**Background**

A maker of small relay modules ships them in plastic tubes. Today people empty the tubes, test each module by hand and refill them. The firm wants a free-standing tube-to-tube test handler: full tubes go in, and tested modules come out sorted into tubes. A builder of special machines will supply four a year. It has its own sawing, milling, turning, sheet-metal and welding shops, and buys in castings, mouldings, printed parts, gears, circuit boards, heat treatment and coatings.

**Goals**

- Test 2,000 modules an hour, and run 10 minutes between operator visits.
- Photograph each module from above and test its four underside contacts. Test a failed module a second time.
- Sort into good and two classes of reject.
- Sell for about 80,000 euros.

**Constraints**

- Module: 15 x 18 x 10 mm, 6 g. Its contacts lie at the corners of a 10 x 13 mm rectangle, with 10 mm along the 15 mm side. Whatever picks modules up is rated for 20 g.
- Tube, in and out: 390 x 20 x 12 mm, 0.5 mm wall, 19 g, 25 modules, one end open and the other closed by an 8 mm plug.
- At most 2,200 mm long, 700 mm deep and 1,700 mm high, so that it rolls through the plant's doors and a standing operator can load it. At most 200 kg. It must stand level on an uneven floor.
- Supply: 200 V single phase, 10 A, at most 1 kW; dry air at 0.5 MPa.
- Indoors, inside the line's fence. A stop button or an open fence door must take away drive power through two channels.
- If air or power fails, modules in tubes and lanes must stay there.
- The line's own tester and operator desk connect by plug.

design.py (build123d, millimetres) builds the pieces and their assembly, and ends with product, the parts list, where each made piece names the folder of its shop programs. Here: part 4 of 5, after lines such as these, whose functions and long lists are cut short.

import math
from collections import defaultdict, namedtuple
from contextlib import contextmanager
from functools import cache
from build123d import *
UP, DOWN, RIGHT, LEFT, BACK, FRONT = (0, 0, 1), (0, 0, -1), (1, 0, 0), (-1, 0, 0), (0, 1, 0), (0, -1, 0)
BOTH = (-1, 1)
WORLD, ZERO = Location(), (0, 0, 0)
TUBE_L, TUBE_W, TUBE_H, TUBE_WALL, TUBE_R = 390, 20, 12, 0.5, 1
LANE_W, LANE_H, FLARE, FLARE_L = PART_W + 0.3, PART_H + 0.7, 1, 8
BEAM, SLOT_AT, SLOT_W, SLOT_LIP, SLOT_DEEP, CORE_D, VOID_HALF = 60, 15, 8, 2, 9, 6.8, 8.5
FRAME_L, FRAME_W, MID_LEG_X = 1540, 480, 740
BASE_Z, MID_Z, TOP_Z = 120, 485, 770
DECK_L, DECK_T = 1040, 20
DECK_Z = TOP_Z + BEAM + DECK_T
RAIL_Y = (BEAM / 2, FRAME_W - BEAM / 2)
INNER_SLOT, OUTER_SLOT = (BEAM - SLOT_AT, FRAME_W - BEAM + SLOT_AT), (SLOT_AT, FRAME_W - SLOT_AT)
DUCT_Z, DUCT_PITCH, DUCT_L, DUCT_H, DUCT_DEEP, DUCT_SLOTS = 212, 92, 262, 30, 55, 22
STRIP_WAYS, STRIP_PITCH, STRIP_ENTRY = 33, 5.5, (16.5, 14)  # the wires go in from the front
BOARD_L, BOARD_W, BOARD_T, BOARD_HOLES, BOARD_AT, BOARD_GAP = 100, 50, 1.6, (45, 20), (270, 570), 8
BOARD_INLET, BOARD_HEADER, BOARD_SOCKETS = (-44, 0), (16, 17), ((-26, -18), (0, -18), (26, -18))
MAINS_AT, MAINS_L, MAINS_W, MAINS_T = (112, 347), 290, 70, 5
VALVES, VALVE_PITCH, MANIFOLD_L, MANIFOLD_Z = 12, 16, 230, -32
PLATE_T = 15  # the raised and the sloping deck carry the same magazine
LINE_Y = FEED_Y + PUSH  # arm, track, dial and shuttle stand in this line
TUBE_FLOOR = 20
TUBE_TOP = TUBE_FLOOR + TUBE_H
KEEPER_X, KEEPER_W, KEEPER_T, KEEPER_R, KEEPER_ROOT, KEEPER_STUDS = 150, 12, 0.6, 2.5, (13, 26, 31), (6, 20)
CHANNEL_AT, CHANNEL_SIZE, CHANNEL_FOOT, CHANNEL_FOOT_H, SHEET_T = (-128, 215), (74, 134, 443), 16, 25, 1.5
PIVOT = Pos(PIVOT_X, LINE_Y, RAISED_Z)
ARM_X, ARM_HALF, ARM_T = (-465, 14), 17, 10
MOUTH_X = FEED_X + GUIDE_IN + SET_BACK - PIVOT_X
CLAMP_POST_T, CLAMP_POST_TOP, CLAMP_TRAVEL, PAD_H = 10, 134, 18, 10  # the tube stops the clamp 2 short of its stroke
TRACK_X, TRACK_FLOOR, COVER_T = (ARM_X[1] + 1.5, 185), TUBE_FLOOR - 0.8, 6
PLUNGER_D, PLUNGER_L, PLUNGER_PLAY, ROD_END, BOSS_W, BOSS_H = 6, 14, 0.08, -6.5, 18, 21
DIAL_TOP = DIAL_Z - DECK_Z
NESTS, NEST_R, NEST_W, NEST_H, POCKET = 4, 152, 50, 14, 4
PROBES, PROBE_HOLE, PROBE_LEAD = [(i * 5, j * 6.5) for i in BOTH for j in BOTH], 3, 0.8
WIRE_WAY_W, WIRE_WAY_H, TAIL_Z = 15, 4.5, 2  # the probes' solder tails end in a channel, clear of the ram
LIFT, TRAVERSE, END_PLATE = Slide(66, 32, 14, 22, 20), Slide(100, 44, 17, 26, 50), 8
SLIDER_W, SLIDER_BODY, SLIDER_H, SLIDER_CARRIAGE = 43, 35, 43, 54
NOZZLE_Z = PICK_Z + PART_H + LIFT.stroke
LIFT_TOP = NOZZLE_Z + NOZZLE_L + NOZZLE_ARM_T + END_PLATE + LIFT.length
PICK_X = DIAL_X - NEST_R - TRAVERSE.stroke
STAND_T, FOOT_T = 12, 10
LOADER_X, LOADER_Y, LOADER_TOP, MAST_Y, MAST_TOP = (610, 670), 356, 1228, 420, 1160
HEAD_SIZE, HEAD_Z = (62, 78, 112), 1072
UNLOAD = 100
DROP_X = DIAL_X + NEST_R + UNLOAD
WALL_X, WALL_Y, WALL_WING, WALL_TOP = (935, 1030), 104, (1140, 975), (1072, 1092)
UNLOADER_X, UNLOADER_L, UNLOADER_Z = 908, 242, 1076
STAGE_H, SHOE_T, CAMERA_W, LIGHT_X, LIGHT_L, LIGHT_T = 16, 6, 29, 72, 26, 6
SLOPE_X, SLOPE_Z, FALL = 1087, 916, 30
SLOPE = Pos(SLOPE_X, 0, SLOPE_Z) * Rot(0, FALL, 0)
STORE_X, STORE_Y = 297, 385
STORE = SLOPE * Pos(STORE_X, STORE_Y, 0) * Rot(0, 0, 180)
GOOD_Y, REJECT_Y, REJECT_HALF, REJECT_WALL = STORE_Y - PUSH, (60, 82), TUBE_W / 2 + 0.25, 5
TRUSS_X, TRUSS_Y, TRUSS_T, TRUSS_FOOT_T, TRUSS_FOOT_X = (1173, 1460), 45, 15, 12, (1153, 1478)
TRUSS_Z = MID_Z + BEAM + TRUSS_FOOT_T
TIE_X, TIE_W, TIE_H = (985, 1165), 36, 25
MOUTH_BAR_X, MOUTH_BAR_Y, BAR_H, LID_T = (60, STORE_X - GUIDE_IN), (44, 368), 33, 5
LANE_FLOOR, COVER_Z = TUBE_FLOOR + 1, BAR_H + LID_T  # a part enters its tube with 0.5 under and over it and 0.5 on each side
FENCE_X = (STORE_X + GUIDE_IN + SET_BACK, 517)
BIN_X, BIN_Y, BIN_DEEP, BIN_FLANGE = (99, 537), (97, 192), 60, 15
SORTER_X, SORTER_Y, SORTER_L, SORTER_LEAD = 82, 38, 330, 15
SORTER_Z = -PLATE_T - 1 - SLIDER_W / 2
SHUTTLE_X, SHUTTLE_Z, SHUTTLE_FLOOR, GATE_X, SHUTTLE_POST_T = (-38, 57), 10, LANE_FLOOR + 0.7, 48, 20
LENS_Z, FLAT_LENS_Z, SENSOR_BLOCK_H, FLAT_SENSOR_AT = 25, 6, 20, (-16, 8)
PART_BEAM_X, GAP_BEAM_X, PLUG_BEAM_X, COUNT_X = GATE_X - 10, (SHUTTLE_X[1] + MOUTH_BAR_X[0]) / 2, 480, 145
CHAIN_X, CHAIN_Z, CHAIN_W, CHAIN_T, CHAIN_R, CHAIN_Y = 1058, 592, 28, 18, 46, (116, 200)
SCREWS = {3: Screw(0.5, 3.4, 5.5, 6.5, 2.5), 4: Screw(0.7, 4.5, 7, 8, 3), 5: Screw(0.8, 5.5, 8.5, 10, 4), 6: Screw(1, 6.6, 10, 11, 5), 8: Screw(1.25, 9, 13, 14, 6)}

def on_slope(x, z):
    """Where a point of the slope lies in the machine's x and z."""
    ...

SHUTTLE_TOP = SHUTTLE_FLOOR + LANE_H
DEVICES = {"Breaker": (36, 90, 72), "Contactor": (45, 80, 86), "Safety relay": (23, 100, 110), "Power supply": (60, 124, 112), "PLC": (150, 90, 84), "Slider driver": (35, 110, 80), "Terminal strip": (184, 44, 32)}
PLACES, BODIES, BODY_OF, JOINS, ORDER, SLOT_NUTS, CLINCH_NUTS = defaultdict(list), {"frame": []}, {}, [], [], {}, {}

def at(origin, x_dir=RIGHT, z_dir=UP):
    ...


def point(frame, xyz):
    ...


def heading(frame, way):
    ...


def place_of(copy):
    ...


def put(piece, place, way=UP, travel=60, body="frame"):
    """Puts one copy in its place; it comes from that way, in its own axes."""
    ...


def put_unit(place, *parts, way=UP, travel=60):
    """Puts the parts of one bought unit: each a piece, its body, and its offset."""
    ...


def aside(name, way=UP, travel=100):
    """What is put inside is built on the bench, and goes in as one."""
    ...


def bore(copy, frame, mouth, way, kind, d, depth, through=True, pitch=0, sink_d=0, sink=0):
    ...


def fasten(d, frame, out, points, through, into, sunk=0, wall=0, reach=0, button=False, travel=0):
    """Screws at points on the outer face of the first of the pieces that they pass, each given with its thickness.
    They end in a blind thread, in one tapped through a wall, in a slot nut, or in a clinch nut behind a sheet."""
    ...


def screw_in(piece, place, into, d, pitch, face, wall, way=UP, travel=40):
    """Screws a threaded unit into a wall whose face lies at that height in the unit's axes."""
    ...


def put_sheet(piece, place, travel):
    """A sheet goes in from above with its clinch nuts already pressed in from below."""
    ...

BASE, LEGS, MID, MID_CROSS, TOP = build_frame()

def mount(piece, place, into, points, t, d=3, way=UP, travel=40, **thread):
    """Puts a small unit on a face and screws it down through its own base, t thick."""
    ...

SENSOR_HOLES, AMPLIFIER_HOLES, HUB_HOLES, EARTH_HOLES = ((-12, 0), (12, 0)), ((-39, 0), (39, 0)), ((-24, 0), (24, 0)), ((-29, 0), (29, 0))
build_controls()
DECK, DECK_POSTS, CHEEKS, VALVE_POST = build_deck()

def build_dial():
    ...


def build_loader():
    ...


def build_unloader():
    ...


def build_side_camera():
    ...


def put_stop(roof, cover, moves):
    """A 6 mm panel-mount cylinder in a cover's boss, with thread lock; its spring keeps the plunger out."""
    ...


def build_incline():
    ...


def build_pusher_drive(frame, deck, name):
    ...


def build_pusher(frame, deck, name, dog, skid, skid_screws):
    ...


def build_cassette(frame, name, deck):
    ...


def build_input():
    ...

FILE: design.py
def build_output():
    level, up, middle = MID_Z + BEAM, heading(SLOPE, UP), sum(TRUSS_FOOT_X) / 2
    tray = put_sheet("Chain tray", WORLD, 60)
    fasten(6, WORLD, UP, [(DECK_L - BEAM + SLOT_AT, y, level + 2) for y in (95, 190)], [(tray, 2)], MID_CROSS[DECK_L - BEAM / 2], button=True, travel=60)
    chain = put("Energy chain", Pos(CHAIN_X, 0, CHAIN_Z), RIGHT)
    fasten(3, WORLD, UP, [(CHAIN_X + side * 7, CHAIN_Y[1] - 10, CHAIN_Z + 2) for side in BOTH], [(chain, 2)], tray, wall=2, reach=4, button=True)
    trusses = []
    for rail, y, truss_y, slot_y, turn in zip(MID, RAIL_Y, (TRUSS_Y, FRAME_W - TRUSS_Y - TRUSS_T), OUTER_SLOT, (0, 180)):
        with aside(f"truss {len(trusses) + 1}"):
            trusses.append(put("Slope truss", Pos(0, truss_y, 0)))
            foot = put("Truss foot", Pos(middle, y, level) * Rot(0, 0, turn), DOWN)
            fasten(6, WORLD, DOWN, [(middle + x, truss_y + TRUSS_T / 2, level) for x in (-120, 0, 120)], [(foot, TRUSS_FOOT_T)], trusses[-1], sunk=True)
        fasten(6, WORLD, UP, [(middle + x, slot_y, TRUSS_Z) for x in (-130, 0, 130)], [(foot, TRUSS_FOOT_T)], rail, sunk=7.5)
    tie = put("Slope tie", WORLD)
    fasten(6, WORLD, UP, [(x, TIE_W / 2, DECK_Z + TIE_H) for x in (1000, 1025)], [(tie, TIE_H)], DECK, sunk=True)
    with aside("sloping deck", up, 60):
        deck = put("Sloping deck", SLOPE)
        with aside("sorter slider", heading(SLOPE, DOWN), 20):
            bar = put("Slider mount", SLOPE * Pos(SORTER_X, 0, 0))
            place = SLOPE * at((SORTER_X, SORTER_Y, SORTER_Z), BACK, LEFT)
            slider, carriage = put_unit(place, ("Sorter slider", "frame", ZERO), ("Sorter carriage", "shuttle", (LINE_Y + SORTER_LEAD - SORTER_Y, 0, 0)))
            fasten(5, place, DOWN, [(x, side * 13, -STAND_T) for x in (60, SORTER_L - 60) for side in BOTH], [(bar, STAND_T)], slider, sunk=True)
        fasten(5, SLOPE, UP, [(SORTER_X + STAND_T / 2, y, 0) for y in (75, 215, 330)], [(deck, PLATE_T)], bar, sunk=True)
        dog = build_pusher_drive(STORE, deck, "output pusher")
    for truss in trusses:
        fasten(6, SLOPE, UP, [(x, place_of(truss).position.Y + TRUSS_T / 2, 0) for x in (145, 245, 425)], [(deck, PLATE_T)], truss, sunk=True)
    fasten(6, SLOPE, UP, [(x, TIE_W / 2, 0) for x in (74, 92)], [(deck, PLATE_T)], tie, sunk=True)
    lane = SLOPE * Pos(0, LINE_Y, 0)
    with aside("shuttle", BACK, 14):
        post = put("Shuttle post", lane, body="shuttle")
        track = put("Shuttle track", lane, body="shuttle")
        fasten(4, lane, DOWN, [(x, 0, SHUTTLE_Z - 8) for x in (-7, 5)], [(post, 8)], track, reach=4)
        cover = put("Gate cover", lane, body="shuttle")
        fasten(3, lane, UP, [(GATE_X - 18, side * 13, SHUTTLE_TOP + COVER_T) for side in BOTH], [(cover, COVER_T)], track)
        put_stop(lane * Pos(GATE_X, 0, SHUTTLE_TOP), cover, "gate pin")
        for side in BOTH:
            bore(track, lane, (PART_BEAM_X, side * ARM_HALF, LENS_Z), (0, -side, 0), "clear", 5, ARM_HALF - LANE_W / 2)
    fasten(4, lane, LEFT, [(SORTER_X - SLIDER_H - 24, 0, SORTER_Z + side * 12) for side in BOTH], [(post, 24)], carriage, wall=7.9, reach=6)
    fasten(3, WORLD, DOWN, [(CHAIN_X + side * 6, LINE_Y, CHAIN_Z + 2 * CHAIN_R - 2) for side in BOTH], [(chain, 2)], post)
    for x, piece in ((145, "Tube sensor"), (198, "Flush sensor"), (385, "Flush sensor")):
        screw_in(piece, SLOPE * Pos(x, 236, 0), deck, 12, 1, 0, PLATE_T, travel=42)
    for y in (GOOD_Y, REJECT_Y[1]):  # these count the parts into the two tubes that cannot be seen from the front
        screw_in("Tube sensor", SLOPE * Pos(COUNT_X, y, 0), deck, 12, 1, 0, PLATE_T, travel=42)
    build_pusher(STORE, deck, "output pusher", dog, "Store skid", (-3, 60))
    on_deck = dict(into=deck, wall=PLATE_T, reach=10)
    mouth, fence, stop = put("Mouth bar", SLOPE), put("Tube fence", SLOPE), put("Reject stop", SLOPE)
    fasten(5, SLOPE, UP, [(71, y, BAR_H) for y in (120, 225, 357)], [(mouth, BAR_H)], sunk=13, **on_deck)
    fasten(5, SLOPE, UP, [(505, y, COVER_Z) for y in (212, 357)], [(fence, COVER_Z)], sunk=18, **on_deck)
    fasten(5, SLOPE, UP, [(508, y, TUBE_TOP - 2) for y in REJECT_Y], [(stop, TUBE_TOP - 2)], sunk=10, **on_deck)
    lid = put("Mouth lid", SLOPE * Pos(0, 0, BAR_H))
    fasten(3, SLOPE, UP, [(71, y, COVER_Z) for y in (102, 200)], [(lid, LID_T)], mouth, button=True, reach=7)
    JOINS.append([put("Long bin", SLOPE, travel=100), deck, "rests"])
    place = SLOPE * Pos(BIN_X[1] + BIN_FLANGE + 1, 0, 0)
    fasten(5, place, UP, [(7, y, 12) for y in (BIN_Y[0] + 22, BIN_Y[1] - 2)], [(put("Bin stop", place), 12)], sunk=True, **on_deck)
    mount("Foot block", SLOPE * Pos(592, 55, 0), points=((-8, 0), (8, 0)), t=12, d=5, sunk=True, **on_deck)
    for x, y in ((PART_BEAM_X, 11), (GAP_BEAM_X, 29)):  # along the sorter's travel: a part at the gate, and one that hangs between shuttle and mouth bar
        mount("Laser sensor", SLOPE * Pos(x, y, 0), deck, SENSOR_HOLES, 2, wall=PLATE_T, reach=6)
    for x, y, turn in ((PLUG_BEAM_X - FLAT_SENSOR_AT[0], 19, 0), (552, GOOD_Y - FLAT_SENSOR_AT[0], 90)):  # at the plugs: the first reject tube and the good tube are in place
        place = SLOPE * Pos(x, y, 0) * Rot(0, 0, turn)
        block = mount("Sensor block", place, points=((-24, -8), (24, -8)), t=SENSOR_BLOCK_H, d=5, sunk=True, **on_deck)
        mount("Flat sensor", place * Pos(*FLAT_SENSOR_AT, SENSOR_BLOCK_H), block, SENSOR_HOLES, 2)
    bore(stop, SLOPE, (PLUG_BEAM_X, REJECT_Y[0] - REJECT_HALF - REJECT_WALL, SENSOR_BLOCK_H + FLAT_LENS_Z), BACK, "clear", 4, REJECT_WALL)
    bore(fence, SLOPE, (FENCE_X[1], GOOD_Y, SENSOR_BLOCK_H + FLAT_LENS_Z), LEFT, "clear", 8, FENCE_X[1] - FENCE_X[0])
    for x in (150, 335, 420):
        mount("Photo sensor", SLOPE * Pos(x, 28, 0), deck, SENSOR_HOLES, 2, wall=PLATE_T, reach=6)
    mount("Amplifier", SLOPE * Pos(225, 14, 0), deck, AMPLIFIER_HOLES, 2, wall=PLATE_T, reach=6)
    mount("Amplifier bank", SLOPE * Pos(592, 410, 0), deck, AMPLIFIER_HOLES, 2, wall=PLATE_T, reach=6)
    for x, y in ((588, 252), (10, 378)):
        mount("Sensor hub", SLOPE * Pos(x, y, 0), deck, HUB_HOLES, 22, 4, wall=PLATE_T, reach=8)
    tubes = [(SLOPE * Pos(STORE_X, y, TUBE_FLOOR), (mouth, stop)) for y in REJECT_Y] + [(SLOPE * Pos(STORE_X, GOOD_Y, TUBE_FLOOR), ("Store skid-1", "Store skid-2")), (SLOPE * Pos(STORE_X, BIN_Y[1] + TUBE_W / 2 + 2, 0), (deck,))]
    for place, bearers in tubes:
        tube = put("Tube", place * Rot(0, 0, 180), travel=30)
        JOINS.extend([tube, bearer, "rests"] for bearer in bearers)
    with aside("tube cover", up, 60):
        cover = put("Tube cover", SLOPE * Pos(0, 0, COVER_Z))
        for side in BOTH:
            place = STORE * Pos(side * KEEPER_X, 0, 0)
            studs = [place * at((i * KEEPER_STUDS[0], KEEPER_STUDS[1], COVER_Z + SHEET_T), RIGHT, DOWN) for i in BOTH]
            JOINS.extend([put("Clinch stud", stud, DOWN, 8), cover, "press"] for stud in studs)
            keeper = put("Keeper spring", place, DOWN, 10)
            for stud in studs:
                bore(cover, stud, ZERO, UP, "clear", 3, SHEET_T)
                bore(keeper, stud, (0, 0, SHEET_T), UP, "clear", SCREWS[3].clear, KEEPER_T)
                put("Keeper nut, thread lock", stud * Pos(0, 0, SHEET_T + KEEPER_T), travel=6)
    for x, bearer, between in ((71, mouth, [(lid, LID_T)]), (505, fence, [])):
        fasten(4, SLOPE, UP, [(x, y, COVER_Z + SHEET_T) for y in (255, 338)], [(cover, SHEET_T), *between], bearer, button=True, reach=10)
    build_cassette(STORE, "output cassette", deck)


build_input()
build_incline()
build_dial()
build_loader()
build_side_camera()
build_output()
build_unloader()

# ---------------------------------------------------------------- hoses and cables
Line = namedtuple("Line", "d finish")
HOSE, NEST_HOSE, MAIN_HOSE = (Line(d, "#e0b0a6 rubber") for d in (4, 6, 8))
CORD, TRUNK, MAINS = (Line(d, "#8e908c rubber") for d in (4, 6, 7))
EARTH, CORE = Line(4.5, "#4a9a3c rubber"), Line(0.8, "#8e908c rubber")  # the earth wires are 4 mm2
End = namedtuple("End", "points way")  # from the terminal outward, each point with its body; the way on from the last


def port(copy, where, way):
    return End([(BODY_OF[copy], point(place_of(copy), where))], heading(place_of(copy), way))


def led(end, body, frame, *corners):
    """Leads a cable on from its terminal round corners that belong to that body."""
    points = end.points + [(body, point(frame, corner)) for corner in corners]
    return End(points, tuple((Vector(points[-1][1]) - Vector(points[-2][1])).normalized()))


def run(line, start, end, *corners):
    """A cable from one terminal round these corners to the other, each bend at three diameters' radius."""
    points = start.points + [("frame", corner) for corner in corners] + end.points[::-1]
    ways = [(Vector(b) - Vector(a)).normalized() for (_, a), (_, b) in zip(points, points[1:])]
    through = []
    for (body, corner), before, after in zip(points, ways[:1] + ways, ways + ways[-1:]):
        reach = 3 * line.d * math.tan(math.radians(before.get_angle(after)) / 2)
        for where, way in ((Vector(corner) - before * reach, before), (Vector(corner) + after * reach, after))[:2 if reach > 0.5 else 1]:
            if not through or math.dist(through[-1][1], where) > 1:
                through.append([body, [round(v, 1) for v in where], [round(v, 3) for v in way]])
    return {"d": line.d, "finish": line.finish, "through": through}


def valve(manifold, station, side=1):
    """A valve's port A (1) or B (-1), on the manifold's back."""
    return port(f"Valve manifold-{manifold}", ((station - (VALVES + 1) / 2) * VALVE_PITCH, 0, 5 * side), BACK)


def manifold_air(manifold, side):
    return port(f"Valve manifold-{manifold}", (side * (MANIFOLD_L / 2 - 12), 0, 0), BACK)


def terminal(copy, x, side, tier=0):
    """On a rail device's upper (1) or lower (-1) side; the tiers count toward the panel."""
    _, high, deep = DEVICES[copy.rpartition("-")[0]]
    return port(copy, (x, side * high / 2, deep - 34 - 16 * tier), (0, side, 0))


def strip(row, k):
    """The kth field terminal of a strip; its wire comes out to the front, turns into the duct above and leaves at the duct's rear end."""
    duct, x, y, lane, z = f"Wiring duct-{row + 1}", DUCT_SLOTS * (9 - k), STRIP_ENTRY[0] - DUCT_PITCH / 2, 7 * (k // 3) - 4, 29 + 7 * (k % 3)
    return led(port(duct, (x, y, STRIP_ENTRY[1]), UP), "frame", place_of(duct), (x, y, z), (x, lane, z), (DUCT_L + 2, lane, z))


def strip_plug(row, y=0):
    return port(f"Terminal strip-{row}", (DEVICES["Terminal strip"][0], y, 18), RIGHT)


def board(where):
    return port("Junction board-1", (*where, BOARD_T), UP)


def socket(hub, k):
    return port(f"Sensor hub-{hub}", (20 * (k % 3 - 1), 28 * (k // 3) - 14, 34), UP)


def sensor(k, kind="Photo"):
    return port(f"{kind} sensor-{k}", (0, -8, 8), FRONT)


def leg_socket(piece, x):
    return port(f"{piece} socket-1", (x, -41, 18), FRONT)


def lug(k):
    return port(f"Earth lug-{k}", (0, -20, 2.5), FRONT)


def channel(copy, y, side):
    """An amplifier's input (-1) or output (1)."""
    return port(copy, (35 * side, y, 14), (side, 0, 0))


def earth(bar, x):
    return port(f"Earth bar-{bar}", (x, 0, 13), UP)


def ejector(k, use):
    """Those on the unloader's wall are joined from below, the others from the left."""
    side, below = {"air": ((0, -9, 45), (22, -9, 0)), "lead": ((0, -9, 70), (34, -9, 0))}[use]
    return port(f"Ejector-{k}", *((below, DOWN) if k > 3 else (side, LEFT)))


def vacuum(k):
    """An ejector draws through the filter that stands in its vacuum port."""
    return port(f"Vacuum filter-{k}", (0, 0, 78), UP)


def throttle(copy, side):
    """A slide's two throttles (1, -1), and between them the lead of its reed switches (0)."""
    size = TRAVERSE if copy.startswith("Traverse") else LIFT
    return port(copy, (-10 if side else -4, 9 * side, size.body / 2), LEFT)


def clamp_line(side):
    """Over the clamp's post, and in a slack loop from the arm to the frame behind the pivot."""
    end, top, x, z = throttle("Lift body-1", side), CLAMP_POST_TOP + 24, -56, 66 - 6 * side
    y = end.points[0][1][1] - LINE_Y
    end = led(end, "tilt arm", PIVOT, (MOUTH_X - 5, y, top), (x, y, top), (x, y, z), (x, 40, z))
    return led(end, "frame", PIVOT, (x, 125 - 6 * side, z), (x, 125 - 6 * side, -30))


def loader_line(side):
    """A level loop that rolls with the loader's traverse."""
    end = throttle("Lift body-2", side)
    x, y, _ = end.points[0][1]
    z, bend = LIFT_TOP + 30 + (x - PICK_X) * 2 / 3, PICK_X - 65
    return led(led(end, "loader", WORLD, (x, y, z), (PICK_X - 25, y, z)), "frame", WORLD, (bend, y, z), (bend, MAST_Y - 30, z), (bend + 35, MAST_Y - 30, z))


def unloader_loop(end, y, rank):
    """An upright loop that rolls with the unloader's traverse, and is tied to the back of the wall."""
    top, low, bend = LIFT_TOP + 30 + 6 * rank, LIFT_TOP - 50 - 6 * rank, DROP_X + 110 + 6 * rank
    x, start, _ = end.points[-1][1]
    end = led(end, "unloader", WORLD, (x, start, top), *[(x, y, top)] * (abs(y - start) > 1), (DROP_X + 35, y, top))
    return led(end, "frame", WORLD, (bend, y, top), (bend, WALL_Y + STAND_T + 4, low), (WALL_WING[0] - 8, WALL_Y + STAND_T + 4, low))


def unloader_line(side):
    end = throttle("Lift body-4", side)
    x, y, _ = end.points[0][1]
    return unloader_loop(end, y, round((DROP_X - x) / 9))


def probe_lead(k):
    block, z = f"Probe block-{k}", WIRE_WAY_H / 2
    end = led(port(block, (0, -12, z), FRONT), BODY_OF[block], place_of(block), (0, -24, z))
    return led(end, "frame", place_of(block), (0, -42, 16), (0, -68, 16), (0, -68, -5))


def probe_core(k, x, y):
    """One of the lead's four cores, soldered to its probe's tail."""
    block, side, z = f"Probe block-{k}", math.copysign(1, x), TAIL_Z + 0.8
    lane = side * (0.45 if y > 0 else 1.35)
    return run(CORE, led(port(block, (x - side * 0.5, y, z), (-side, 0, 0)), BODY_OF[block], place_of(block), (lane, y, z)), port(block, (lane, -12, z), BACK))


def gate_hose():
    """Down the shuttle's post and through the energy chain."""
    lane, beside, top, middle = SLOPE * Pos(0, LINE_Y, 0), SHUTTLE_POST_T / 2 + 15, SHUTTLE_TOP + BOSS_H + 39, SORTER_X - SLIDER_H - 12
    r, z = CHAIN_R - CHAIN_T / 2, CHAIN_Z + CHAIN_R
    knee = on_slope(middle, 0)[1] - (on_slope(middle, 0)[0] - CHAIN_X) / math.tan(math.radians(FALL))
    end = led(port("Stop cylinder-2", (0, 0, 25), UP), "shuttle", lane, (GATE_X, 0, top), (middle, beside, top))
    end = led(end, "shuttle", WORLD, (CHAIN_X, LINE_Y + beside, knee), (CHAIN_X, LINE_Y + beside, z + r), (CHAIN_X, LINE_Y, z + r))
    bend = [(CHAIN_X, CHAIN_Y[0] - r * u, z + r * v) for u, v in ((0.4, 1), (1, 0.4), (1, -0.4), (0.4, -1))]
    return led(end, "frame", WORLD, *bend, (CHAIN_X, CHAIN_Y[1] + 12, z - r))


LOADER_VACUUM = led(port("Nozzle-1", (0, 0, 20), UP), "loader nozzle", WORLD, (PICK_X, LINE_Y, LIFT_TOP + 45))
UNLOADER_VACUUM = unloader_loop(led(port("Nozzle-2", (0, 0, 20), UP), "unloader nozzle", WORLD, (DROP_X, LINE_Y, NOZZLE_Z + 60)), WALL_Y + 82, 2)
HEAD_CORD = led(led(port("Camera head-1", (0, HEAD_SIZE[1] / 2, 60), BACK), "camera head", place_of("Camera head-1"), (0, 62, 60), (0, 62, 30)),
                "frame", place_of("Camera head-1"), (0, 62, 0), (-36, 62, 0), (-36, 62, 36), (-60, 62, 36))
MAINS_RUN = led(port("Mains inlet-1", (-8, -35, 25), FRONT), "frame", WORLD, (38, FRAME_W + 25, 260), (85, FRAME_W + 25, 260), (85, MAINS_AT[1] + 45, 222), (MAINS_AT[0] + MAINS_L + 5, MAINS_AT[1] + 45, 222))

EARTH_RUN = led(port("Mains inlet-1", (0, -35, 25), FRONT), "frame", WORLD, (30, FRAME_W + 25, 252), (85, FRAME_W + 25, 252), (85, MAINS_AT[1] + 45, 214), (MAINS_AT[0] + MAINS_L + 5, MAINS_AT[1] + 45, 214))

CABLES = [
    # Air from the service unit to the manifolds
    run(MAIN_HOSE, port("Air unit-1", (-74, 0, 27), LEFT), manifold_air(1, -1), (132, 507, 610), (132, 508, 760), (132, 408, 760), (132, 408, 824), (132, 88, 824), (280, 88, 824), (282, 88, 738)),
    run(MAIN_HOSE, manifold_air(1, 1), manifold_air(2, 1), (488, 88, 738), (488, 88, 824), (732, 88, 824), (732, 412, 824), (732, 412, 552), (1452, 412, 552), (1452, 412, 452), (1452, 308, 453)),
    # Input side: pusher, tilt through its check valve, clamp, escapement
    run(HOSE, valve(1, 1), port("Pusher cylinder-1", (20, 0, -6), RIGHT), (297, 76, 743), (296, 76, 824), (296, 148, 824), (296, 148, 1056), (196, 148, 1056), (196, 181, 1058)),
    run(HOSE, valve(1, 1, -1), port("Pusher cylinder-1", (20, 0, -113), RIGHT), (297, 88, 733), (296, 88, 820), (296, 192, 820), (296, 192, 856), (296, 288, 856), (192, 288, 856), (192, 288, 1058)),
    run(HOSE, valve(1, 2, 1), port("Check valve-1", (-20, -12, -42), DOWN), (313, 84, 743), (288, 84, 744), (288, 84, 824), (288, 152, 824), (288, 152, 916), (320, 153, 916)),
    run(HOSE, port("Check valve-1", (-30, -12, -18), LEFT), port("Tilt cylinder-1", (-26, 0, 26), LEFT), (296, 153, 954), (296, 264, 952), (296, 264, 901)),
    run(HOSE, valve(1, 2, -1), port("Check valve-1", (-8, -12, -42), DOWN), (313, 84, 733), (312, 84, 824), (340, 84, 824), (340, 152, 824), (292, 152, 824), (292, 152, 904), (332, 153, 904)),
    run(HOSE, port("Check valve-1", (-30, -12, 18), LEFT), port("Tilt cylinder-1", (-26, 0, 135), LEFT), (296, 153, 990), (296, 152, 1036), (296, 264, 1036), (296, 264, 1010)),
    run(HOSE, valve(1, 3, 1), clamp_line(1), (329, 76, 743), (372, 76, 744), (372, 76, 824), (372, 320, 824), (440, 320, 824), (440, 320, 856), (440, 388, 856), (440, 388, 1056), (379, 389, 1056)),
    run(HOSE, valve(1, 3, -1), clamp_line(-1), (329, 76, 733), (328, 76, 820), (328, 316, 820), (440, 316, 820), (440, 316, 860), (440, 372, 860), (440, 372, 1056), (440, 400, 1056), (379, 401, 1056)),
    run(HOSE, valve(1, 4), port("Regulator-1", (0, 20, 8), BACK), (345, 80, 743), (344, 80, 820), (344, 312, 820), (444, 312, 820), (444, 312, 856), (444, 368, 856), (444, 368, 1072), (428, 368, 1088),
        (428, 404, 1088), (456, 404, 1090)),
    run(HOSE, port("Regulator-1", (20, -4, 8), RIGHT), port("Speed controller-1", (-20, 0, 8), LEFT)),
    run(HOSE, port("Speed controller-1", (0, -11, 8), FRONT), port("Hold cylinder-1", (0, 0, 25), UP), (506, 300, 1041), (504, 300, 1076), (564, 300, 1076), (565, 270, 1075)),
    run(HOSE, valve(1, 5), port("Speed controller-2", (0, 11, 8), BACK), (361, 76, 743), (360, 76, 824), (360, 192, 824), (304, 192, 824), (304, 192, 856), (304, 396, 856), (544, 396, 856), (545, 396, 1001)),
    run(HOSE, port("Speed controller-2", (0, -11, 8), FRONT), port("Stop cylinder-1", (0, 0, 25), UP), (545, 300, 1001), (592, 300, 1000), (592, 300, 1068), (594, 270, 1067)),
    # Loader and camera lift
    run(HOSE, valve(1, 8, 1), throttle("Traverse body-1", 1), (409, 80, 743), (408, 80, 820), (488, 80, 820), (488, 236, 820), (608, 236, 820), (608, 292, 820), (608, 292, 932), (552, 292, 988), (552, 348, 988),
        (552, 348, 1058)),
    run(HOSE, valve(1, 8, -1), throttle("Traverse body-1", -1), (409, 84, 733), (408, 84, 824), (476, 84, 824), (476, 176, 824), (612, 176, 824), (612, 296, 824), (612, 296, 928), (556, 296, 984),
        (556, 348, 984), (556, 348, 1040)),
    run(HOSE, valve(1, 9, 1), loader_line(1), (425, 96, 743), (424, 96, 824), (472, 96, 824), (472, 180, 824), (600, 180, 824), (600, 288, 824), (600, 288, 864), (600, 372, 864), (644, 372, 864),
        (644, 420, 864), (644, 420, 1120), (644, 390, 1118)),
    run(HOSE, valve(1, 9, -1), loader_line(-1), (425, 80, 733), (396, 80, 732), (396, 80, 820), (396, 308, 820), (436, 308, 820), (436, 308, 856), (436, 392, 856), (436, 392, 936), (640, 392, 936),
        (640, 390, 1106)),
    run(HOSE, valve(1, 10, 1), throttle("Lift body-3", 1), (441, 80, 743), (404, 80, 744), (404, 80, 824), (364, 80, 824), (364, 412, 824), (724, 412, 824), (724, 412, 864), (668, 412, 864), (668, 412, 1056),
        (669, 385, 1056)),
    run(HOSE, valve(1, 10, -1), throttle("Lift body-3", -1), (441, 84, 733), (440, 84, 820), (468, 84, 820), (468, 172, 820), (468, 172, 856), (420, 172, 856), (420, 388, 856), (584, 388, 856), (584, 388, 932),
        (636, 388, 932), (636, 388, 1064), (636, 432, 1064), (668, 432, 1064), (669, 403, 1064)),
    # Test heads, unloader, gate and output pusher
    run(HOSE, valve(2, 2, 1), port("Head cylinder-1", (0, 24, 12), BACK), (1444, 133, 458), (1444, 132, 484), (1444, 68, 484), (1332, 68, 548), (976, 68, 548), (976, 68, 824), (976, 148, 824), (916, 148, 824),
        (916, 148, 864), (916, 118, 862)),
    run(HOSE, valve(2, 2, -1), port("Head cylinder-1", (0, 24, 30), BACK), (1456, 133, 448), (1456, 68, 448), (1456, 68, 476), (972, 68, 476), (972, 68, 820), (972, 152, 820), (916, 152, 820), (916, 152, 880),
        (916, 118, 880)),
    run(HOSE, valve(2, 11, 1), port("Head cylinder-2", (0, 24, 12), BACK), (1444, 277, 458), (1444, 416, 456), (1444, 416, 484), (1180, 416, 484), (1068, 416, 548), (1044, 416, 548), (1044, 460, 548),
        (1044, 460, 764), (1044, 488, 764), (824, 488, 764), (824, 488, 864), (796, 488, 864), (796, 422, 862)),
    run(HOSE, valve(2, 11, -1), port("Head cylinder-2", (0, 24, 30), BACK), (1448, 277, 448), (1448, 420, 448), (1392, 420, 480), (976, 420, 480), (976, 488, 480), (976, 488, 760), (796, 488, 760),
        (796, 488, 880), (796, 422, 880)),
    run(HOSE, valve(2, 6, 1), unloader_line(1), (1452, 197, 458), (1452, 197, 488), (1452, 64, 488), (1084, 64, 488), (1084, 64, 584), (1008, 64, 584), (1008, 64, 736), (956, 64, 736), (956, 64, 824),
        (956, 148, 824), (956, 148, 856), (1002, 148, 856), (1002, 120, 856), (1002, 120, 1026)),
    run(HOSE, valve(2, 6, -1), unloader_line(-1), (1446, 197, 448), (1446, 197, 494), (1446, 64, 494), (1090, 64, 494), (1090, 64, 590), (1002, 64, 590), (1002, 64, 730), (944, 64, 730), (944, 64, 824),
        (944, 148, 824), (944, 148, 868), (990, 148, 868), (990, 120, 868), (990, 120, 1038)),
    run(HOSE, valve(2, 8), gate_hose(), (1464, 229, 458), (1464, 228, 488), (1252, 228, 488), (1058, 228, 601)),
    run(HOSE, valve(2, 9), port("Pusher cylinder-2", (20, 0, -6), RIGHT), (1456, 245, 458), (1456, 244, 680), (1456, 212, 680), (1260, 212, 792), (1260, 400, 792), (1288, 400, 776), (1288, 399, 751)),
    run(HOSE, valve(2, 9, -1), port("Pusher cylinder-2", (20, 0, -113), RIGHT), (1452, 245, 448), (1452, 244, 684), (1452, 216, 684), (1284, 216, 780), (1284, 292, 780), (1285, 292, 753)),
    # Ejectors, and their vacuum to the nozzles and the nests
    run(HOSE, valve(1, 11), ejector(1, "air"), (457, 100, 743), (456, 100, 824), (456, 200, 824), (456, 200, 856), (492, 200, 856), (492, 348, 856), (584, 348, 856), (584, 376, 856), (584, 376, 884),
        (620, 376, 884), (620, 376, 1176), (620, 347, 1175)),
    run(HOSE, valve(1, 7), ejector(2, "air"), (393, 76, 743), (392, 76, 824), (484, 76, 824), (484, 172, 824), (484, 172, 924), (484, 128, 924), (504, 126, 903)),
    run(HOSE, valve(1, 6), ejector(3, "air"), (377, 76, 743), (376, 76, 824), (376, 168, 824), (460, 168, 824), (460, 168, 856), (432, 168, 856), (432, 84, 856), (484, 84, 856), (484, 36, 856), (484, 36, 898)),
    run(HOSE, valve(2, 3), ejector(4, "air"), (1452, 149, 458), (1452, 148, 484), (1452, 64, 484), (1452, 64, 672), (1172, 64, 832), (1152, 64, 832), (1152, 16, 832), (1048, 16, 832), (1048, 44, 832),
        (1048, 44, 864), (972, 44, 864), (972, 95, 864)),
    run(HOSE, valve(2, 4), ejector(5, "air"), (1448, 165, 458), (1448, 164, 488), (1448, 64, 488), (1168, 64, 648), (1168, 64, 828), (1168, 32, 828), (1112, 32, 828), (1112, -4, 828), (1112, -4, 972),
        (1114, 95, 972)),
    run(HOSE, LOADER_VACUUM, vacuum(1), (649, 270, 1262), (649, 329, 1262)),
    run(HOSE, UNLOADER_VACUUM, vacuum(5), (1116, 120, 1020), (1116, 120, 992), (1144, 120, 992), (1144, 120, 1020), (1144, 76, 1020), (1144, 76, 1112), (1100, 77, 1112)),
    run(HOSE, vacuum(2), port("Union stator-1", (0, 6, -DECK_T - 17), BACK), (528, 108, 976), (488, 108, 976), (488, 152, 976), (488, 152, 856), (612, 152, 856), (612, 292, 856), (612, 292, 824),
        (724, 292, 824), (724, 292, 764), (804, 292, 764), (804, 292, 812), (835, 292, 813)),
    run(HOSE, vacuum(3), port("Union stator-1", (0, 0, -DECK_T - 24), DOWN), (508, 18, 980), (508, 60, 980), (508, 60, 912), (480, 60, 912), (480, 172, 912), (480, 172, 824), (724, 172, 824), (724, 272, 824),
        (724, 272, 764), (835, 270, 764)),
    run(HOSE, vacuum(4), port("Union stator-1", (0, -6, -DECK_T - 17), FRONT), (958, 77, 1032), (932, 76, 1032), (932, 76, 864), (932, 144, 864), (932, 144, 824), (804, 144, 824), (804, 144, 784),
        (804, 248, 784), (804, 248, 812), (835, 248, 813)),
    # Mains and earth
    run(MAINS, MAINS_RUN, terminal("Breaker-1", 18, -1), (430, 392, 222), (470, 406, 222), (572, 409, 244), (572, 304, 244), (496, 304, 244), (496, 347, 244), (539, 347, 244)),
    run(MAINS, terminal("Breaker-1", 18, 1), port("Mains filter-1", (-53, 20, 28), LEFT), (539, 347, 420), (496, 348, 420), (496, 304, 420), (572, 304, 420), (572, 436, 420), (572, 436, 596), (572, 212, 596),
        (504, 212, 596), (504, 212, 656), (549, 212, 657)),
    run(TRUNK, port("Mains filter-1", (-53, -5, 38), LEFT), terminal("Contactor-1", 12, 1), (539, 200, 632), (496, 200, 632), (496, 252, 632), (572, 252, 632), (572, 452, 632), (572, 452, 400), (572, 308, 400),
        (525, 307, 400)),
    run(TRUNK, port("Mains filter-1", (-53, -22, 18), LEFT), terminal("Power supply-1", 15, 1), (559, 200, 615), (520, 200, 616), (520, 248, 616), (572, 248, 616), (572, 444, 616), (572, 444, 412),
        (572, 388, 412), (572, 388, 372), (460, 388, 372), (460, 216, 372), (460, 216, 420), (499, 216, 420)),
    run(TRUNK, terminal("Contactor-1", 12, -1), port("Servo amplifier-1", (0, -55, 138), UP), (525, 307, 272), (572, 308, 272), (572, 412, 272), (532, 412, 272), (532, 412, 312), (744, 412, 312),
        (744, 412, 352), (744, 368, 350)),
    run(EARTH, EARTH_RUN, earth(1, 20), (428, 392, 214), (428, 452, 216), (428, 452, 188), (592, 452, 188), (592, 212, 188), (644, 212, 188), (644, 212, 216), (711, 212, 216)),
    run(EARTH, lug(1), earth(1, -20), (15, 483, 236), (56, 484, 236), (56, 484, 160), (644, 484, 160), (644, 484, 188), (644, 172, 188), (644, 172, 216), (711, 172, 216)),
    run(EARTH, earth(1, 0), earth(2, -20), (711, 192, 212), (644, 192, 212), (644, 192, 508), (644, 72, 508), (612, 72, 508), (612, 70, 545)),
    run(EARTH, earth(2, 20), port("Servo amplifier-1", (0, 75, 40), BACK), (624, 110, 545), (624, 112, 508), (623, 368, 508)),
    run(EARTH, earth(2, 0), terminal("Power supply-1", 45, 1), (616, 90, 545), (616, 152, 544), (588, 152, 544), (588, 392, 544), (588, 392, 364), (616, 392, 364), (616, 420, 364), (572, 420, 364),
        (572, 372, 364), (572, 372, 392), (572, 236, 392), (572, 236, 424), (572, 184, 424), (499, 186, 424)),
    run(EARTH, earth(2, -10), port("Mains filter-1", (53, 0, 28), RIGHT), (616, 80, 545), (616, 28, 544), (576, 28, 544), (576, 28, 636), (549, 28, 637)),
    run(EARTH, lug(2), earth(1, 10), (755, 483, 212), (712, 484, 212), (711, 202, 212)),
    run(EARTH, lug(3), earth(2, 10), (612, 150, 827), (612, 152, 572), (612, 100, 572), (612, 100, 545)),
    # 24 V and the stop circuit
    run(CORD, terminal("Power supply-1", 10, -1), terminal("Safety relay-1", 16, -1), (499, 221, 256), (501, 248, 256)),
    run(CORD, terminal("Power supply-1", 22, -1), terminal("PLC-1", 140, -1), (499, 209, 240), (540, 208, 240), (540, 380, 240), (540, 380, 280), (572, 380, 280), (572, 412, 280), (572, 412, 192),
        (572, 140, 192), (572, 140, 476), (527, 139, 476)),
    run(CORD, terminal("Power supply-1", 34, -1), board(BOARD_INLET), (499, 197, 252), (460, 196, 252), (460, 384, 252), (460, 384, 368), (572, 384, 368), (572, 420, 368), (616, 420, 368), (616, 392, 368),
        (616, 392, 508), (616, 224, 508), (616, 226, 570)),
    run(CORD, terminal("Power supply-1", 46, -1), strip_plug(1, -6), (499, 185, 240), (544, 184, 240), (544, 384, 240), (544, 384, 284), (572, 384, 284), (572, 412, 284), (600, 412, 284), (600, 324, 284),
        (601, 324, 252)),
    run(TRUNK, port("Stop box-1", (0, -34, 30), FRONT), terminal("Safety relay-1", 17, 1), (770, 510, 660), (732, 512, 660), (732, 452, 660), (732, 452, 320), (732, 412, 320), (524, 412, 320), (524, 412, 256),
        (572, 412, 256), (572, 168, 256), (460, 168, 256), (460, 208, 256), (460, 208, 420), (500, 208, 420), (501, 247, 420)),
    run(CORD, terminal("Safety relay-1", 6, 1), terminal("Contactor-1", 35, 1), (501, 258, 424), (476, 256, 424), (476, 284, 424), (525, 284, 424)),
    run(CORD, terminal("Safety relay-1", 6, -1), terminal("Slider driver-1", 10, -1), (501, 258, 268), (460, 256, 268), (460, 256, 360), (460, 368, 360), (572, 368, 360), (572, 400, 360), (532, 400, 360),
        (532, 400, 440), (531, 355, 440)),
    run(CORD, terminal("Slider driver-1", 25, -1), terminal("Slider driver-2", 18, -1), (531, 340, 464), (531, 304, 464)),
    run(CORD, terminal("Safety relay-1", 6, -1, 1), port("Air unit-1", (-40, -22, 30), FRONT), (517, 258, 240), (524, 384, 240), (524, 384, 300), (572, 384, 300), (572, 456, 300), (572, 456, 184), (572, 484, 184),
        (64, 484, 184), (64, 484, 564), (36, 484, 564), (36, 512, 564), (70, 510, 564)),
    run(TRUNK, leg_socket("Panel", 8), terminal("Safety relay-1", 17, 1, 2), (762, 498, 512), (588, 496, 512), (588, 452, 512), (588, 452, 264), (532, 452, 264), (532, 412, 264), (572, 412, 264),
        (572, 168, 264), (460, 168, 264), (460, 168, 420), (532, 168, 420), (533, 247, 420)),
    run(CORD, leg_socket("Panel", -8), terminal("PLC-1", 100, -1), (778, 498, 520), (736, 496, 520), (736, 416, 520), (736, 416, 464), (572, 416, 464), (572, 180, 464), (527, 179, 464)),
    run(CORD, terminal("Safety relay-1", 6, 1, 3), terminal("PLC-1", 112, -1), (549, 258, 424), (524, 256, 424), (524, 372, 424), (572, 372, 424), (572, 400, 424), (572, 400, 460), (572, 168, 460),
        (527, 167, 460)),
    run(CORD, terminal("Safety relay-1", 6, 1, 1), terminal("Contactor-1", 35, 1, 1), (517, 258, 396), (572, 256, 396), (572, 284, 396), (541, 284, 396)),
    run(CORD, terminal("Safety relay-1", 16, -1, 2), port("Servo amplifier-1", (0, 81, 100), BACK), (533, 248, 240), (532, 384, 240), (532, 384, 288), (572, 384, 288), (572, 424, 288), (572, 424, 372),
        (612, 424, 372), (612, 396, 372), (612, 396, 504), (612, 368, 504), (683, 368, 504)),
    # Probes and the line's tester
    *[probe_core(k, x, y) for k in (1, 2) for x, y in PROBES],
    run(CORD, probe_lead(1), leg_socket("Tester", -10), (767, 118, 856), (708, 120, 856), (708, 488, 856), (708, 488, 736), (708, 460, 736), (736, 460, 736), (736, 460, 364), (736, 496, 364), (780, 498, 364)),
    run(CORD, probe_lead(2), leg_socket("Tester", 0), (903, 422, 856), (872, 424, 856), (872, 484, 856), (808, 484, 856), (808, 484, 396), (808, 456, 396), (808, 456, 368), (808, 496, 368), (770, 498, 368)),
    run(CORD, leg_socket("Tester", 10), terminal("PLC-1", 124, -1), (760, 498, 368), (728, 496, 368), (728, 448, 368), (728, 448, 472), (728, 416, 472), (572, 416, 472), (572, 156, 472), (527, 155, 472)),
    # Motors, valves and the PLC
    run(TRUNK, port("Servo amplifier-1", (0, -15, 138), UP), port("Servo stator-1", (0, -12, -117), DOWN), (772, 368, 390), (772, 416, 392), (772, 416, 704), (896, 416, 704), (898, 258, 704)),
    run(TRUNK, port("Servo amplifier-1", (0, 20, 138), UP), port("Servo stator-1", (0, 12, -117), DOWN), (756, 368, 425), (756, 416, 424), (756, 416, 712), (896, 416, 712), (898, 282, 712)),
    run(TRUNK, terminal("Slider driver-1", 10, 1), port("Unloader slider-1", (UNLOADER_L - 135, -42, 17), LEFT), (531, 355, 654), (582, 355, 654), (582, 355, 762), (810, 355, 762), (810, 174, 762),
        (810, 174, 824), (950, 174, 824), (950, 174, 876), (982, 121, 876), (982, 121, 1044), (898, 121, 1044), (898, 133, 1118)),
    run(TRUNK, terminal("Slider driver-2", 10, 1), port("Sorter slider-1", (SORTER_L + 85, 0, 20), RIGHT), (531, 312, 644), (584, 312, 644), (584, 484, 644), (584, 484, 812), (1120, 484, 812), (1122, 484, 853)),
    run(TRUNK, terminal("PLC-1", 10, -1), port("Servo amplifier-1", (0, 52, 138), UP), (527, 269, 468), (568, 268, 468), (568, 412, 468), (744, 412, 468), (744, 412, 508), (744, 368, 508), (744, 368, 457)),
    run(CORD, terminal("PLC-1", 22, 1), terminal("Slider driver-1", 25, 1), (527, 257, 604), (572, 256, 604), (572, 340, 604), (531, 340, 604)),
    run(CORD, terminal("PLC-1", 10, 1), terminal("Slider driver-2", 25, 1), (527, 269, 604), (500, 268, 604), (500, 296, 604), (531, 297, 604)),
    run(TRUNK, terminal("PLC-1", 40, 1), board(BOARD_HEADER), (527, 239, 600), (572, 240, 600), (572, 240, 644), (572, 288, 644), (612, 288, 644), (612, 286, 587)),
    run(TRUNK, terminal("PLC-1", 80, -1), strip_plug(1, 6), (527, 199, 436), (480, 200, 436), (480, 404, 436), (480, 404, 308), (600, 404, 308), (600, 312, 308), (601, 312, 264)),
    run(TRUNK, terminal("PLC-1", 60, -1), strip_plug(2, 6), (527, 219, 436), (488, 220, 436), (488, 404, 436), (488, 404, 316), (600, 404, 316), (600, 312, 316), (601, 312, 356)),
    run(TRUNK, terminal("PLC-1", 40, -1), strip_plug(3, 6), (527, 239, 436), (528, 404, 436), (528, 404, 488), (600, 404, 488), (600, 312, 488), (601, 312, 448)),
    run(TRUNK, terminal("PLC-1", 75, 1), port("Valve manifold-1", (-MANIFOLD_L / 2, -8, 0), LEFT), (527, 204, 616), (488, 204, 616), (488, 52, 616), (488, 52, 676), (248, 52, 676), (248, 52, 738)),
    run(TRUNK, terminal("PLC-1", 58, 1), port("Valve manifold-2", (MANIFOLD_L / 2, -8, 0), RIGHT), (527, 221, 652), (588, 220, 652), (588, 220, 608), (588, 376, 608), (588, 376, 560), (780, 376, 560),
        (780, 416, 560), (1460, 416, 560), (1460, 416, 508), (1460, 356, 508), (1460, 356, 468), (1488, 356, 453)),
    # Sensor boxes and what they gather
    run(TRUNK, port("Sensor hub-1", (0, 29, 11), BACK), board(BOARD_SOCKETS[0]), (-152, 228, 1111), (-196, 228, 1112), (-196, 228, 1040), (-156, 228, 1040), (-156, 228, 1080), (316, 228, 1080), (316, 228, 860),
        (316, 284, 860), (436, 284, 860), (436, 284, 820), (436, 244, 820), (612, 244, 820), (612, 244, 552)),
    run(TRUNK, port("Sensor hub-2", (0, 29, 11), BACK), board(BOARD_SOCKETS[1]), (1602, 304, 632), (1636, 304, 612), (1636, 304, 552), (1472, 304, 552), (1472, 304, 480), (1472, 64, 480), (644, 64, 480),
        (644, 272, 480), (644, 270, 552)),
    run(TRUNK, port("Sensor hub-3", (0, 29, 11), BACK), board(BOARD_SOCKETS[2]), (1101, 444, 921), (1048, 444, 920), (1048, 444, 592), (1048, 404, 592), (1048, 404, 552), (612, 404, 552), (612, 296, 552)),
    run(CORD, port("Level sensor-1", (0, 0, 14), UP), port("Amplifier-1", (28, -4.5, 14), FRONT), (416, 195, 1198), (416, 196, 1080), (288, 196, 1080), (288, 68, 1080), (290, 68, 1114)),
    run(CORD, channel("Amplifier-1", 0, -1), socket(1, 0), (212, 86, 1114), (212, 60, 1112), (140, 60, 1112), (140, 60, 1080), (140, 136, 1080), (-200, 136, 1080), (-200, 136, 1148), (-172, 136, 1148),
        (-172, 164, 1148)),
    run(CORD, port("Pusher cylinder-1", (-15, 0, -30), LEFT), socket(1, 1), (124, 205, 1058), (124, 204, 1032), (124, 164, 1032), (124, 164, 1080), (-196, 164, 1080), (-196, 164, 1148), (-152, 164, 1148)),
    run(CORD, port("Pusher cylinder-1", (-15, 0, -98), LEFT), socket(1, 2), (128, 273, 1058), (128, 272, 1032), (128, 200, 1032), (128, 200, 1080), (-200, 200, 1080), (-200, 164, 1080), (-200, 164, 1152),
        (-132, 164, 1152)),
    run(CORD, port("Tilt cylinder-1", (0, 19, 55), BACK), socket(1, 3), (380, 300, 930), (316, 300, 928), (316, 236, 928), (316, 236, 1080), (-204, 236, 1080), (-204, 192, 1080), (-204, 192, 1148),
        (-172, 192, 1148)),
    run(CORD, port("Tilt cylinder-1", (0, 19, 98), BACK), socket(1, 4), (380, 300, 973), (352, 300, 972), (352, 248, 972), (320, 248, 972), (320, 248, 1080), (-196, 248, 1080), (-196, 248, 1108),
        (-152, 248, 1108), (-152, 248, 1148), (-152, 192, 1148)),
    run(CORD, sensor(5), channel("Amplifier-2", 0, -1), (1221, -12, 848), (1220, -12, 884), (1220, 16, 884), (1220, 14, 855)),
    run(CORD, channel("Amplifier-2", 0, 1), socket(2, 0), (1341, 14, 786), (1340, -12, 784), (1340, -12, 744), (1340, 40, 744), (1620, 40, 584), (1620, 240, 584), (1648, 240, 584), (1648, 240, 668),
        (1600, 238, 668)),
    run(CORD, port("Flush sensor-2", (0, 0, -38), DOWN), socket(2, 1), (1388, 236, 668), (1476, 236, 668), (1476, 208, 668), (1616, 208, 588), (1616, 240, 588), (1644, 240, 588), (1644, 240, 656),
        (1617, 238, 658)),
    run(CORD, port("Flush sensor-1", (0, 0, -38), DOWN), socket(2, 2), (1228, 236, 765), (1308, 236, 764), (1308, 284, 764), (1616, 284, 588), (1636, 284, 588), (1636, 284, 652), (1637, 238, 653)),
    run(CORD, port("Tube sensor-1", (0, 0, -38), DOWN), socket(2, 3), (1181, 236, 789), (1232, 236, 760), (1316, 236, 760), (1316, 264, 760), (1624, 264, 584), (1640, 264, 584), (1640, 264, 668),
        (1600, 266, 668)),
    run(CORD, port("Pusher cylinder-2", (-15, 0, -30), LEFT), socket(2, 4), (1347, 375, 717), (1392, 376, 716), (1392, 312, 716), (1616, 312, 588), (1644, 312, 588), (1644, 312, 656), (1644, 264, 656),
        (1617, 266, 658)),
    run(CORD, port("Pusher cylinder-2", (-15, 0, -98), LEFT), socket(2, 5), (1347, 307, 717), (1392, 308, 716), (1616, 308, 588), (1640, 308, 588), (1640, 308, 656), (1639, 266, 656)),
    run(CORD, sensor(1, "Laser"), socket(3, 0), (1124, -12, 904), (1124, -12, 820), (1124, 364, 820), (1096, 364, 836), (1096, 364, 888), (1040, 364, 920), (1040, 364, 968), (1106, 364, 969)),
    run(CORD, sensor(2, "Laser"), socket(3, 3), (1142, -4, 894), (1144, -4, 832), (1188, -4, 832), (1188, 40, 832), (1160, 40, 848), (1160, 456, 848), (1104, 456, 880), (1104, 456, 960), (1102, 392, 962)),
    run(CORD, port("Tube sensor-2", (0, 0, -38), DOWN), socket(3, 4), (1187, 310, 799), (1164, 312, 812), (1164, 312, 848), (1164, 484, 848), (1136, 484, 864), (1120, 484, 864), (1120, 484, 952),
        (1119, 392, 952)),
    run(CORD, port("Level sensor-2", (0, 0, 14), UP), socket(3, 2), (1191, 385, 969), (1192, 412, 968), (1152, 412, 968), (1151, 364, 966)),
    run(CORD, port("Tube sensor-3", (0, 0, -38), DOWN), socket(3, 5), (1190, 82, 804), (1156, 80, 804), (1128, 80, 820), (1128, 368, 820), (1092, 368, 820), (1092, 368, 892), (1092, 420, 892), (1092, 420, 944),
        (1136, 420, 944), (1137, 392, 942)),
    # Sensors on the amplifier banks
    run(CORD, sensor(1), channel("Amplifier bank-1", 15, -1), (490, 200, 1056), (488, 200, 1096), (460, 200, 1096), (459, 171, 1096)),
    run(CORD, sensor(3), channel("Amplifier bank-1", 5, -1), (554, 180, 993), (500, 180, 1048), (500, 180, 1084), (500, 132, 1084), (472, 132, 1084), (470, 161, 1085)),
    run(CORD, sensor(2), channel("Amplifier bank-1", -5, -1), (527, 328, 1019), (508, 328, 1036), (508, 292, 1036), (464, 292, 1080), (444, 292, 1080), (444, 292, 1040), (472, 292, 1040), (472, 152, 1040),
        (432, 152, 1080), (432, 124, 1080), (472, 124, 1080), (473, 151, 1082)),
    run(CORD, sensor(4), channel("Amplifier bank-1", -15, -1), (835, 484, 941), (836, 484, 860), (592, 484, 860), (592, 368, 860), (504, 368, 860), (504, 368, 1012), (504, 168, 1012), (412, 168, 1104),
        (412, 140, 1104), (480, 140, 1104), (478, 141, 1077)),
    run(CORD, sensor(2, "Flat"), channel("Amplifier bank-2", -15, 1), (1600, 310, 652), (1600, 312, 624), (1600, 368, 624), (1628, 368, 608), (1648, 368, 608), (1648, 395, 608)),
    run(CORD, sensor(1, "Flat"), channel("Amplifier bank-2", -5, 1), (1517, -4, 700), (1516, -4, 640), (1544, -4, 624), (1544, 404, 624), (1628, 404, 576), (1652, 404, 576), (1651, 405, 607)),
    run(CORD, sensor(7), channel("Amplifier bank-2", 5, 1), (1455, -8, 713), (1456, -8, 680), (1456, 36, 680), (1568, 36, 616), (1568, 36, 592), (1596, 36, 592), (1596, 416, 592), (1624, 416, 576),
        (1652, 416, 576), (1651, 415, 607)),
    run(CORD, sensor(6), channel("Amplifier bank-2", 15, 1), (1381, -4, 755), (1380, -4, 720), (1380, 24, 720), (1604, 24, 592), (1604, 424, 592), (1632, 424, 576), (1652, 424, 576), (1651, 425, 607)),
    # Field wiring to the terminal strips
    run(CORD, channel("Amplifier bank-1", 0, 1), strip(1, 0), (541, 156, 1014), (540, 124, 1016), (540, 124, 984), (588, 124, 936), (588, 312, 936), (608, 312, 916), (608, 312, 504), (652, 312, 504),
        (652, 344, 504), (652, 344, 300), (612, 344, 300)),
    run(CORD, channel("Amplifier bank-2", 0, -1), strip(1, 1), (1573, 410, 652), (1556, 408, 652), (1556, 484, 652), (1524, 484, 652), (1524, 484, 160), (648, 484, 160), (648, 484, 188), (620, 484, 188),
        (620, 332, 188), (619, 332, 300)),
    run(CORD, HEAD_CORD, strip(1, 2), (644, 439, 1108), (644, 408, 1108), (644, 408, 864), (588, 408, 864), (588, 492, 864), (588, 492, 636), (588, 428, 636), (588, 428, 272), (588, 328, 272), (624, 328, 272),
        (626, 328, 300)),
    run(CORD, port("Side camera-1", (-95, 6, 0), LEFT), strip(1, 3), (528, 91, 896), (528, 92, 860), (564, 92, 860), (564, 132, 860), (604, 132, 860), (604, 312, 860), (604, 312, 496), (652, 312, 496),
        (652, 340, 496), (652, 340, 336), (612, 340, 336), (612, 340, 307)),
    run(CORD, port("Coaxial light-1", (-LIGHT_L / 2, 25, 0), BACK), strip(1, 4), (696, 124, 896), (696, 124, 856), (628, 124, 856), (628, 316, 856), (600, 316, 856), (600, 316, 496), (648, 316, 496),
        (648, 344, 496), (648, 344, 308), (619, 344, 307)),
    run(CORD, port("Home sensor-1", (0, 8, 5), BACK), strip(1, 5), (835, 392, 913), (836, 392, 856), (772, 392, 856), (772, 488, 856), (588, 488, 856), (588, 488, 640), (588, 396, 640), (588, 396, 280),
        (588, 324, 280), (624, 324, 280), (626, 324, 307)),
    run(CORD, ejector(4, "lead"), strip(2, 0), (984, 95, 884), (984, 40, 884), (984, 40, 856), (908, 40, 856), (908, 168, 856), (720, 168, 856), (720, 320, 856), (604, 320, 856), (604, 320, 468),
        (604, 292, 468), (640, 292, 468), (640, 328, 468), (612, 328, 468), (612, 328, 392)),
    run(CORD, ejector(5, "lead"), strip(2, 1), (1126, 95, 968), (1128, 124, 968), (1072, 124, 1000), (984, 124, 1000), (984, 124, 856), (984, 164, 856), (956, 164, 856), (956, 164, 824), (956, 336, 824),
        (804, 336, 824), (804, 336, 764), (660, 336, 764), (660, 336, 392), (619, 336, 392)),
    run(CORD, port("Head cylinder-1", (-8, -14, 12), FRONT), strip(2, 2), (804, 126, 862), (804, 128, 888), (804, 172, 888), (804, 172, 856), (724, 172, 856), (724, 408, 856), (724, 408, 824), (724, 332, 824),
        (592, 332, 824), (592, 332, 392), (626, 332, 392)),
    run(CORD, port("Head cylinder-2", (-8, -14, 12), FRONT), strip(2, 3), (864, 414, 862), (864, 384, 864), (676, 384, 864), (676, 324, 864), (600, 324, 864), (600, 324, 560), (644, 324, 560), (644, 324, 480),
        (612, 324, 480), (612, 324, 399)),
    run(CORD, throttle("Traverse body-1", 0), strip(2, 4), (564, 348, 1049), (564, 376, 1048), (644, 376, 1048), (644, 376, 864), (592, 376, 864), (592, 324, 864), (592, 324, 400), (619, 324, 399)),
    run(CORD, loader_line(0), strip(2, 5), (644, 390, 1112), (644, 392, 864), (588, 392, 864), (588, 324, 864), (588, 324, 372), (624, 324, 372), (626, 324, 399)),
    run(CORD, throttle("Lift body-3", 0), strip(3, 0), (669, 394, 1060), (668, 428, 1060), (640, 428, 1060), (640, 372, 1060), (640, 372, 868), (596, 372, 868), (596, 324, 868), (596, 324, 544), (640, 324, 544),
        (640, 324, 516), (612, 324, 516), (612, 324, 484)),
    run(CORD, ejector(1, "lead"), strip(3, 1), (624, 347, 1200), (624, 372, 1200), (624, 372, 872), (596, 372, 872), (596, 320, 872), (596, 320, 512), (596, 292, 512), (648, 292, 512), (648, 292, 484),
        (648, 332, 484), (619, 332, 484)),
    run(CORD, ejector(2, "lead"), strip(3, 2), (484, 126, 928), (484, 176, 928), (484, 176, 824), (484, 328, 824), (592, 328, 824), (592, 328, 484), (626, 328, 484)),
    run(CORD, ejector(3, "lead"), strip(3, 3), (480, 36, 923), (480, 180, 924), (480, 180, 824), (480, 356, 824), (604, 356, 824), (604, 328, 824), (604, 328, 560), (640, 328, 560), (640, 328, 492),
        (612, 328, 491)),
    run(CORD, port("Air unit-1", (-26, -22, 30), FRONT), strip(3, 4), (56, 510, 568), (56, 484, 568), (-8, 484, 568), (-8, 416, 568), (64, 416, 568), (64, 416, 820), (592, 416, 820), (592, 336, 820),
        (592, 336, 492), (619, 336, 491)),
    run(CORD, clamp_line(0), strip(1, 6), (379, 395, 1052), (488, 396, 1052), (580, 396, 960), (580, 312, 960), (612, 312, 928), (612, 312, 560), (656, 312, 560), (656, 340, 560), (656, 340, 312),
        (612, 340, 314)),
    run(CORD, unloader_line(0), strip(3, 5), (996, 120, 1032), (996, 120, 862), (996, 148, 862), (950, 148, 862), (950, 148, 824), (950, 342, 824), (804, 342, 824), (804, 342, 764), (666, 342, 764),
        (666, 342, 491), (626, 342, 491)),
    # Vacuum from the rotary union to each nest
    *[run(NEST_HOSE, port("Union rotor-1", point(Rot(0, 0, 90 * k), (28, 0, DIAL_TOP + 9)), heading(Rot(0, 0, 90 * k), RIGHT)), port(f"Push-in fitting-{k + 1}", (0, 0, 18), UP)) for k in range(NESTS)],
]


# ---------------------------------------------------------------- materials, finishes and catalogue names
ALU, PROFILE, STAINLESS, ACETAL = "aluminium 6061-T6", "aluminium 6063-T6", "stainless steel 304", "acetal (POM)"
LILAC, DUSK, SLATE, SILVER, JET, ROSE, BLUE, RED = (f"{colour} anodised" for colour in ("#dcc2f0", "#9a88ad", "#8e908c", "#c9cac6", "#33332f", "#f6cac6", "#1a18c0", "#a00c16"))
GREY, BLACK, PINK, TAN, BROWN, WHITE = "#8e908c paint", "#33332f paint", "#f6cac6 paint", "#e0b0a6 plastic", "#8a6a62 plastic", "#f6f7f4 plastic"
MADE = {
    (PROFILE, LILAC): ("Base rail", "Top rail", "Middle rail", "Cross rail", "Leg", "Short leg", "Frame post"),
    (ALU, LILAC): ("Level deck", "Raised deck", "Sloping deck", "Slope truss", "Truss foot", "Control panel", "Panel foot", "Mains plate", "Cassette plate", "Cassette lip", "Cassette seat", "Pusher dog",
                   "Cylinder bridge", "Stop block", "Front bearing block", "Rear bearing block", "Tilt crank", "Clamp post", "Ram foot", "Buffer block", "Valve post", "Incline plate", "Front cheek", "Rear cheek",
                   "Dial", "Union stay", "Home stand", "Sensor stand", "Camera plate", "Unloader foot", "Unloader wall", "Unloader rib", "Ejector stand", "Camera base", "Camera shoe", "Slider mount",
                   "Mouth bar", "Tube fence", "Shaft spacer", "Channel foot", "Tube ramp", "Track brace"),
    (ALU, SLATE): ("Slope tie", "Cassette sill", "Pusher bar", "Tilt arm", "Mouth cover", "Loader foot", "Loader stand", "Unloader plate", "Loader arm", "Unloader arm", "Light bracket", "Shuttle post", "Gate cover"),
    (ALU, SILVER): ("Bin stop", "Foot block", "Track cover", "Mouth lid"),
    (ALU, JET): ("Loader plate",),
    (ALU, DUSK): ("Sensor block", "Camera mast"),
    (ALU, ROSE): ("Reject stop",),
    (ALU, BLUE): ("Mouth guide",),
    (ALU, RED): ("Plug guide",),
    ("aluminium 5052-H32", ROSE): ("End channel", "Tube cover", "Cassette band"),
    ("steel DC01", "#b3b3b1 paint"): ("Floor panel", "Valve plate"),
    ("steel DC01", "#dcc2f0 paint"): ("Chain tray",),
    ("mild steel S235", "zinc steel"): ("Foot plate",),
    ("steel C45", "#e0b0a6 paint"): ("Deck post",),
    ("steel C45", "nickel"): ("Slim post", "Dial adapter", "Tilt shaft", "Clevis pin", "Guard pin"),
    (STAINLESS, "stainless steel"): ("Feed skid", "Store skid", "Feed track", "Runout", "Runout side", "Shuttle track", "Long bin", "Empty bin"),
    ("stainless spring steel 301", "stainless steel"): ("Mouth spring", "Keeper spring"),
    (ACETAL, "#2e2d28 plastic"): ("Nest",),
    (ACETAL, "#8e908c plastic"): ("Pusher blade", "Clamp pad", "Probe block"),
    (ACETAL, "#c9cac6 plastic"): ("Track entry", "Stop plunger"),
    ("PC V0", "clear"): ("Mains hood",),
    ("FR4", "green"): ("Junction board",),
}
RAIL, PEN, RAM = "miniature ball rail MGN9, 115 long, with one carriage", "air cylinder 16 bore x 80 stroke with air cushions, throttles and two reed switches", "air cylinder 20 bore x 50 stroke with rod clevis, air cushions, throttles and two reed switches"
HOLDER, STOPPER = (f"panel-mount air cylinder 6 bore x 5 stroke, single acting, {kind}" for kind in ("spring return, resin tip", "spring extend, rod end M3"))
HEAD = "guided air cylinder 12 bore x 25 stroke with throttles and reed switches"
LIFTER, TRAVERSER = (f"air slide-table cylinder {size} stroke with stroke adjusters, throttles and reed switches" for size in ("10 bore x 20", "12 bore x 50"))
UNLOADER, SORTER = (f"electric slider actuator {stroke} stroke, ball screw of 10 lead, 24 V 30 W stepper motor with encoder" for stroke in (UNLOAD, GOOD_Y - REJECT_Y[0]))
REDUCER, SERVO = "hollow rotary reducer 130 frame, 18:1, with crossed-roller bearing and clamp hub", "AC servo motor 200 W 0.64 N m 3000 rpm, 60 flange, 17 bit encoder"
UNION = "rotary union for vacuum with commutating plate, three inlets and four outlets"
BOUGHT = {  # catalogue name, finish, material, grams
    "Slot nut": ("T-slot nut M6 for slot 8", "zinc steel", "steel", 6),
    "Corner bracket": ("die-cast corner bracket 30 x 30 x 58 for two-slot profile", "#6a14a0 paint", "aluminium", 48),
    "End cap": ("profile end cap 60 x 60 with open slots", "#dcc2f0 plastic", "PA6", 12),
    "Castor": ("swivel castor 75 with socket for a levelling foot M12", TAN, "steel", 980),
    "Corner foot": ("levelling foot M12 x 75, pad 50", TAN, "steel", 190),
    "Middle foot": ("levelling foot M12 x 120, pad 58", GREY, "steel", 260),
    "Tube": ("antistatic shipping tube 20 x 12 x 390 with end plug", "#9cd0a2 plastic", "PVC", 19),
    "Moulded part": ("moulded relay module 18 x 15 x 10", "black plastic", "PBT", 6),
    "Handle": ("bow handle 96 mm, tapped M4", "#b98a6a paint", "steel", 40),
    "Front handle": ("bridge handle 160 mm, counterbored for M4", GREY, "aluminium", 40),
    "Ball rail": (RAIL, TAN, "steel", 44), "Rail carriage": (RAIL, TAN, "steel", 16),
    "Pusher cylinder": (PEN, TAN, "stainless steel", 85), "Pusher rod": (PEN, "chrome", "stainless steel", 25),
    "Floating joint": ("floating joint M5", "nickel", "steel", 18),
    "Tilt cylinder": (RAM, TAN, "stainless steel", 170), "Tilt rod": (RAM, "chrome", "steel", 110),
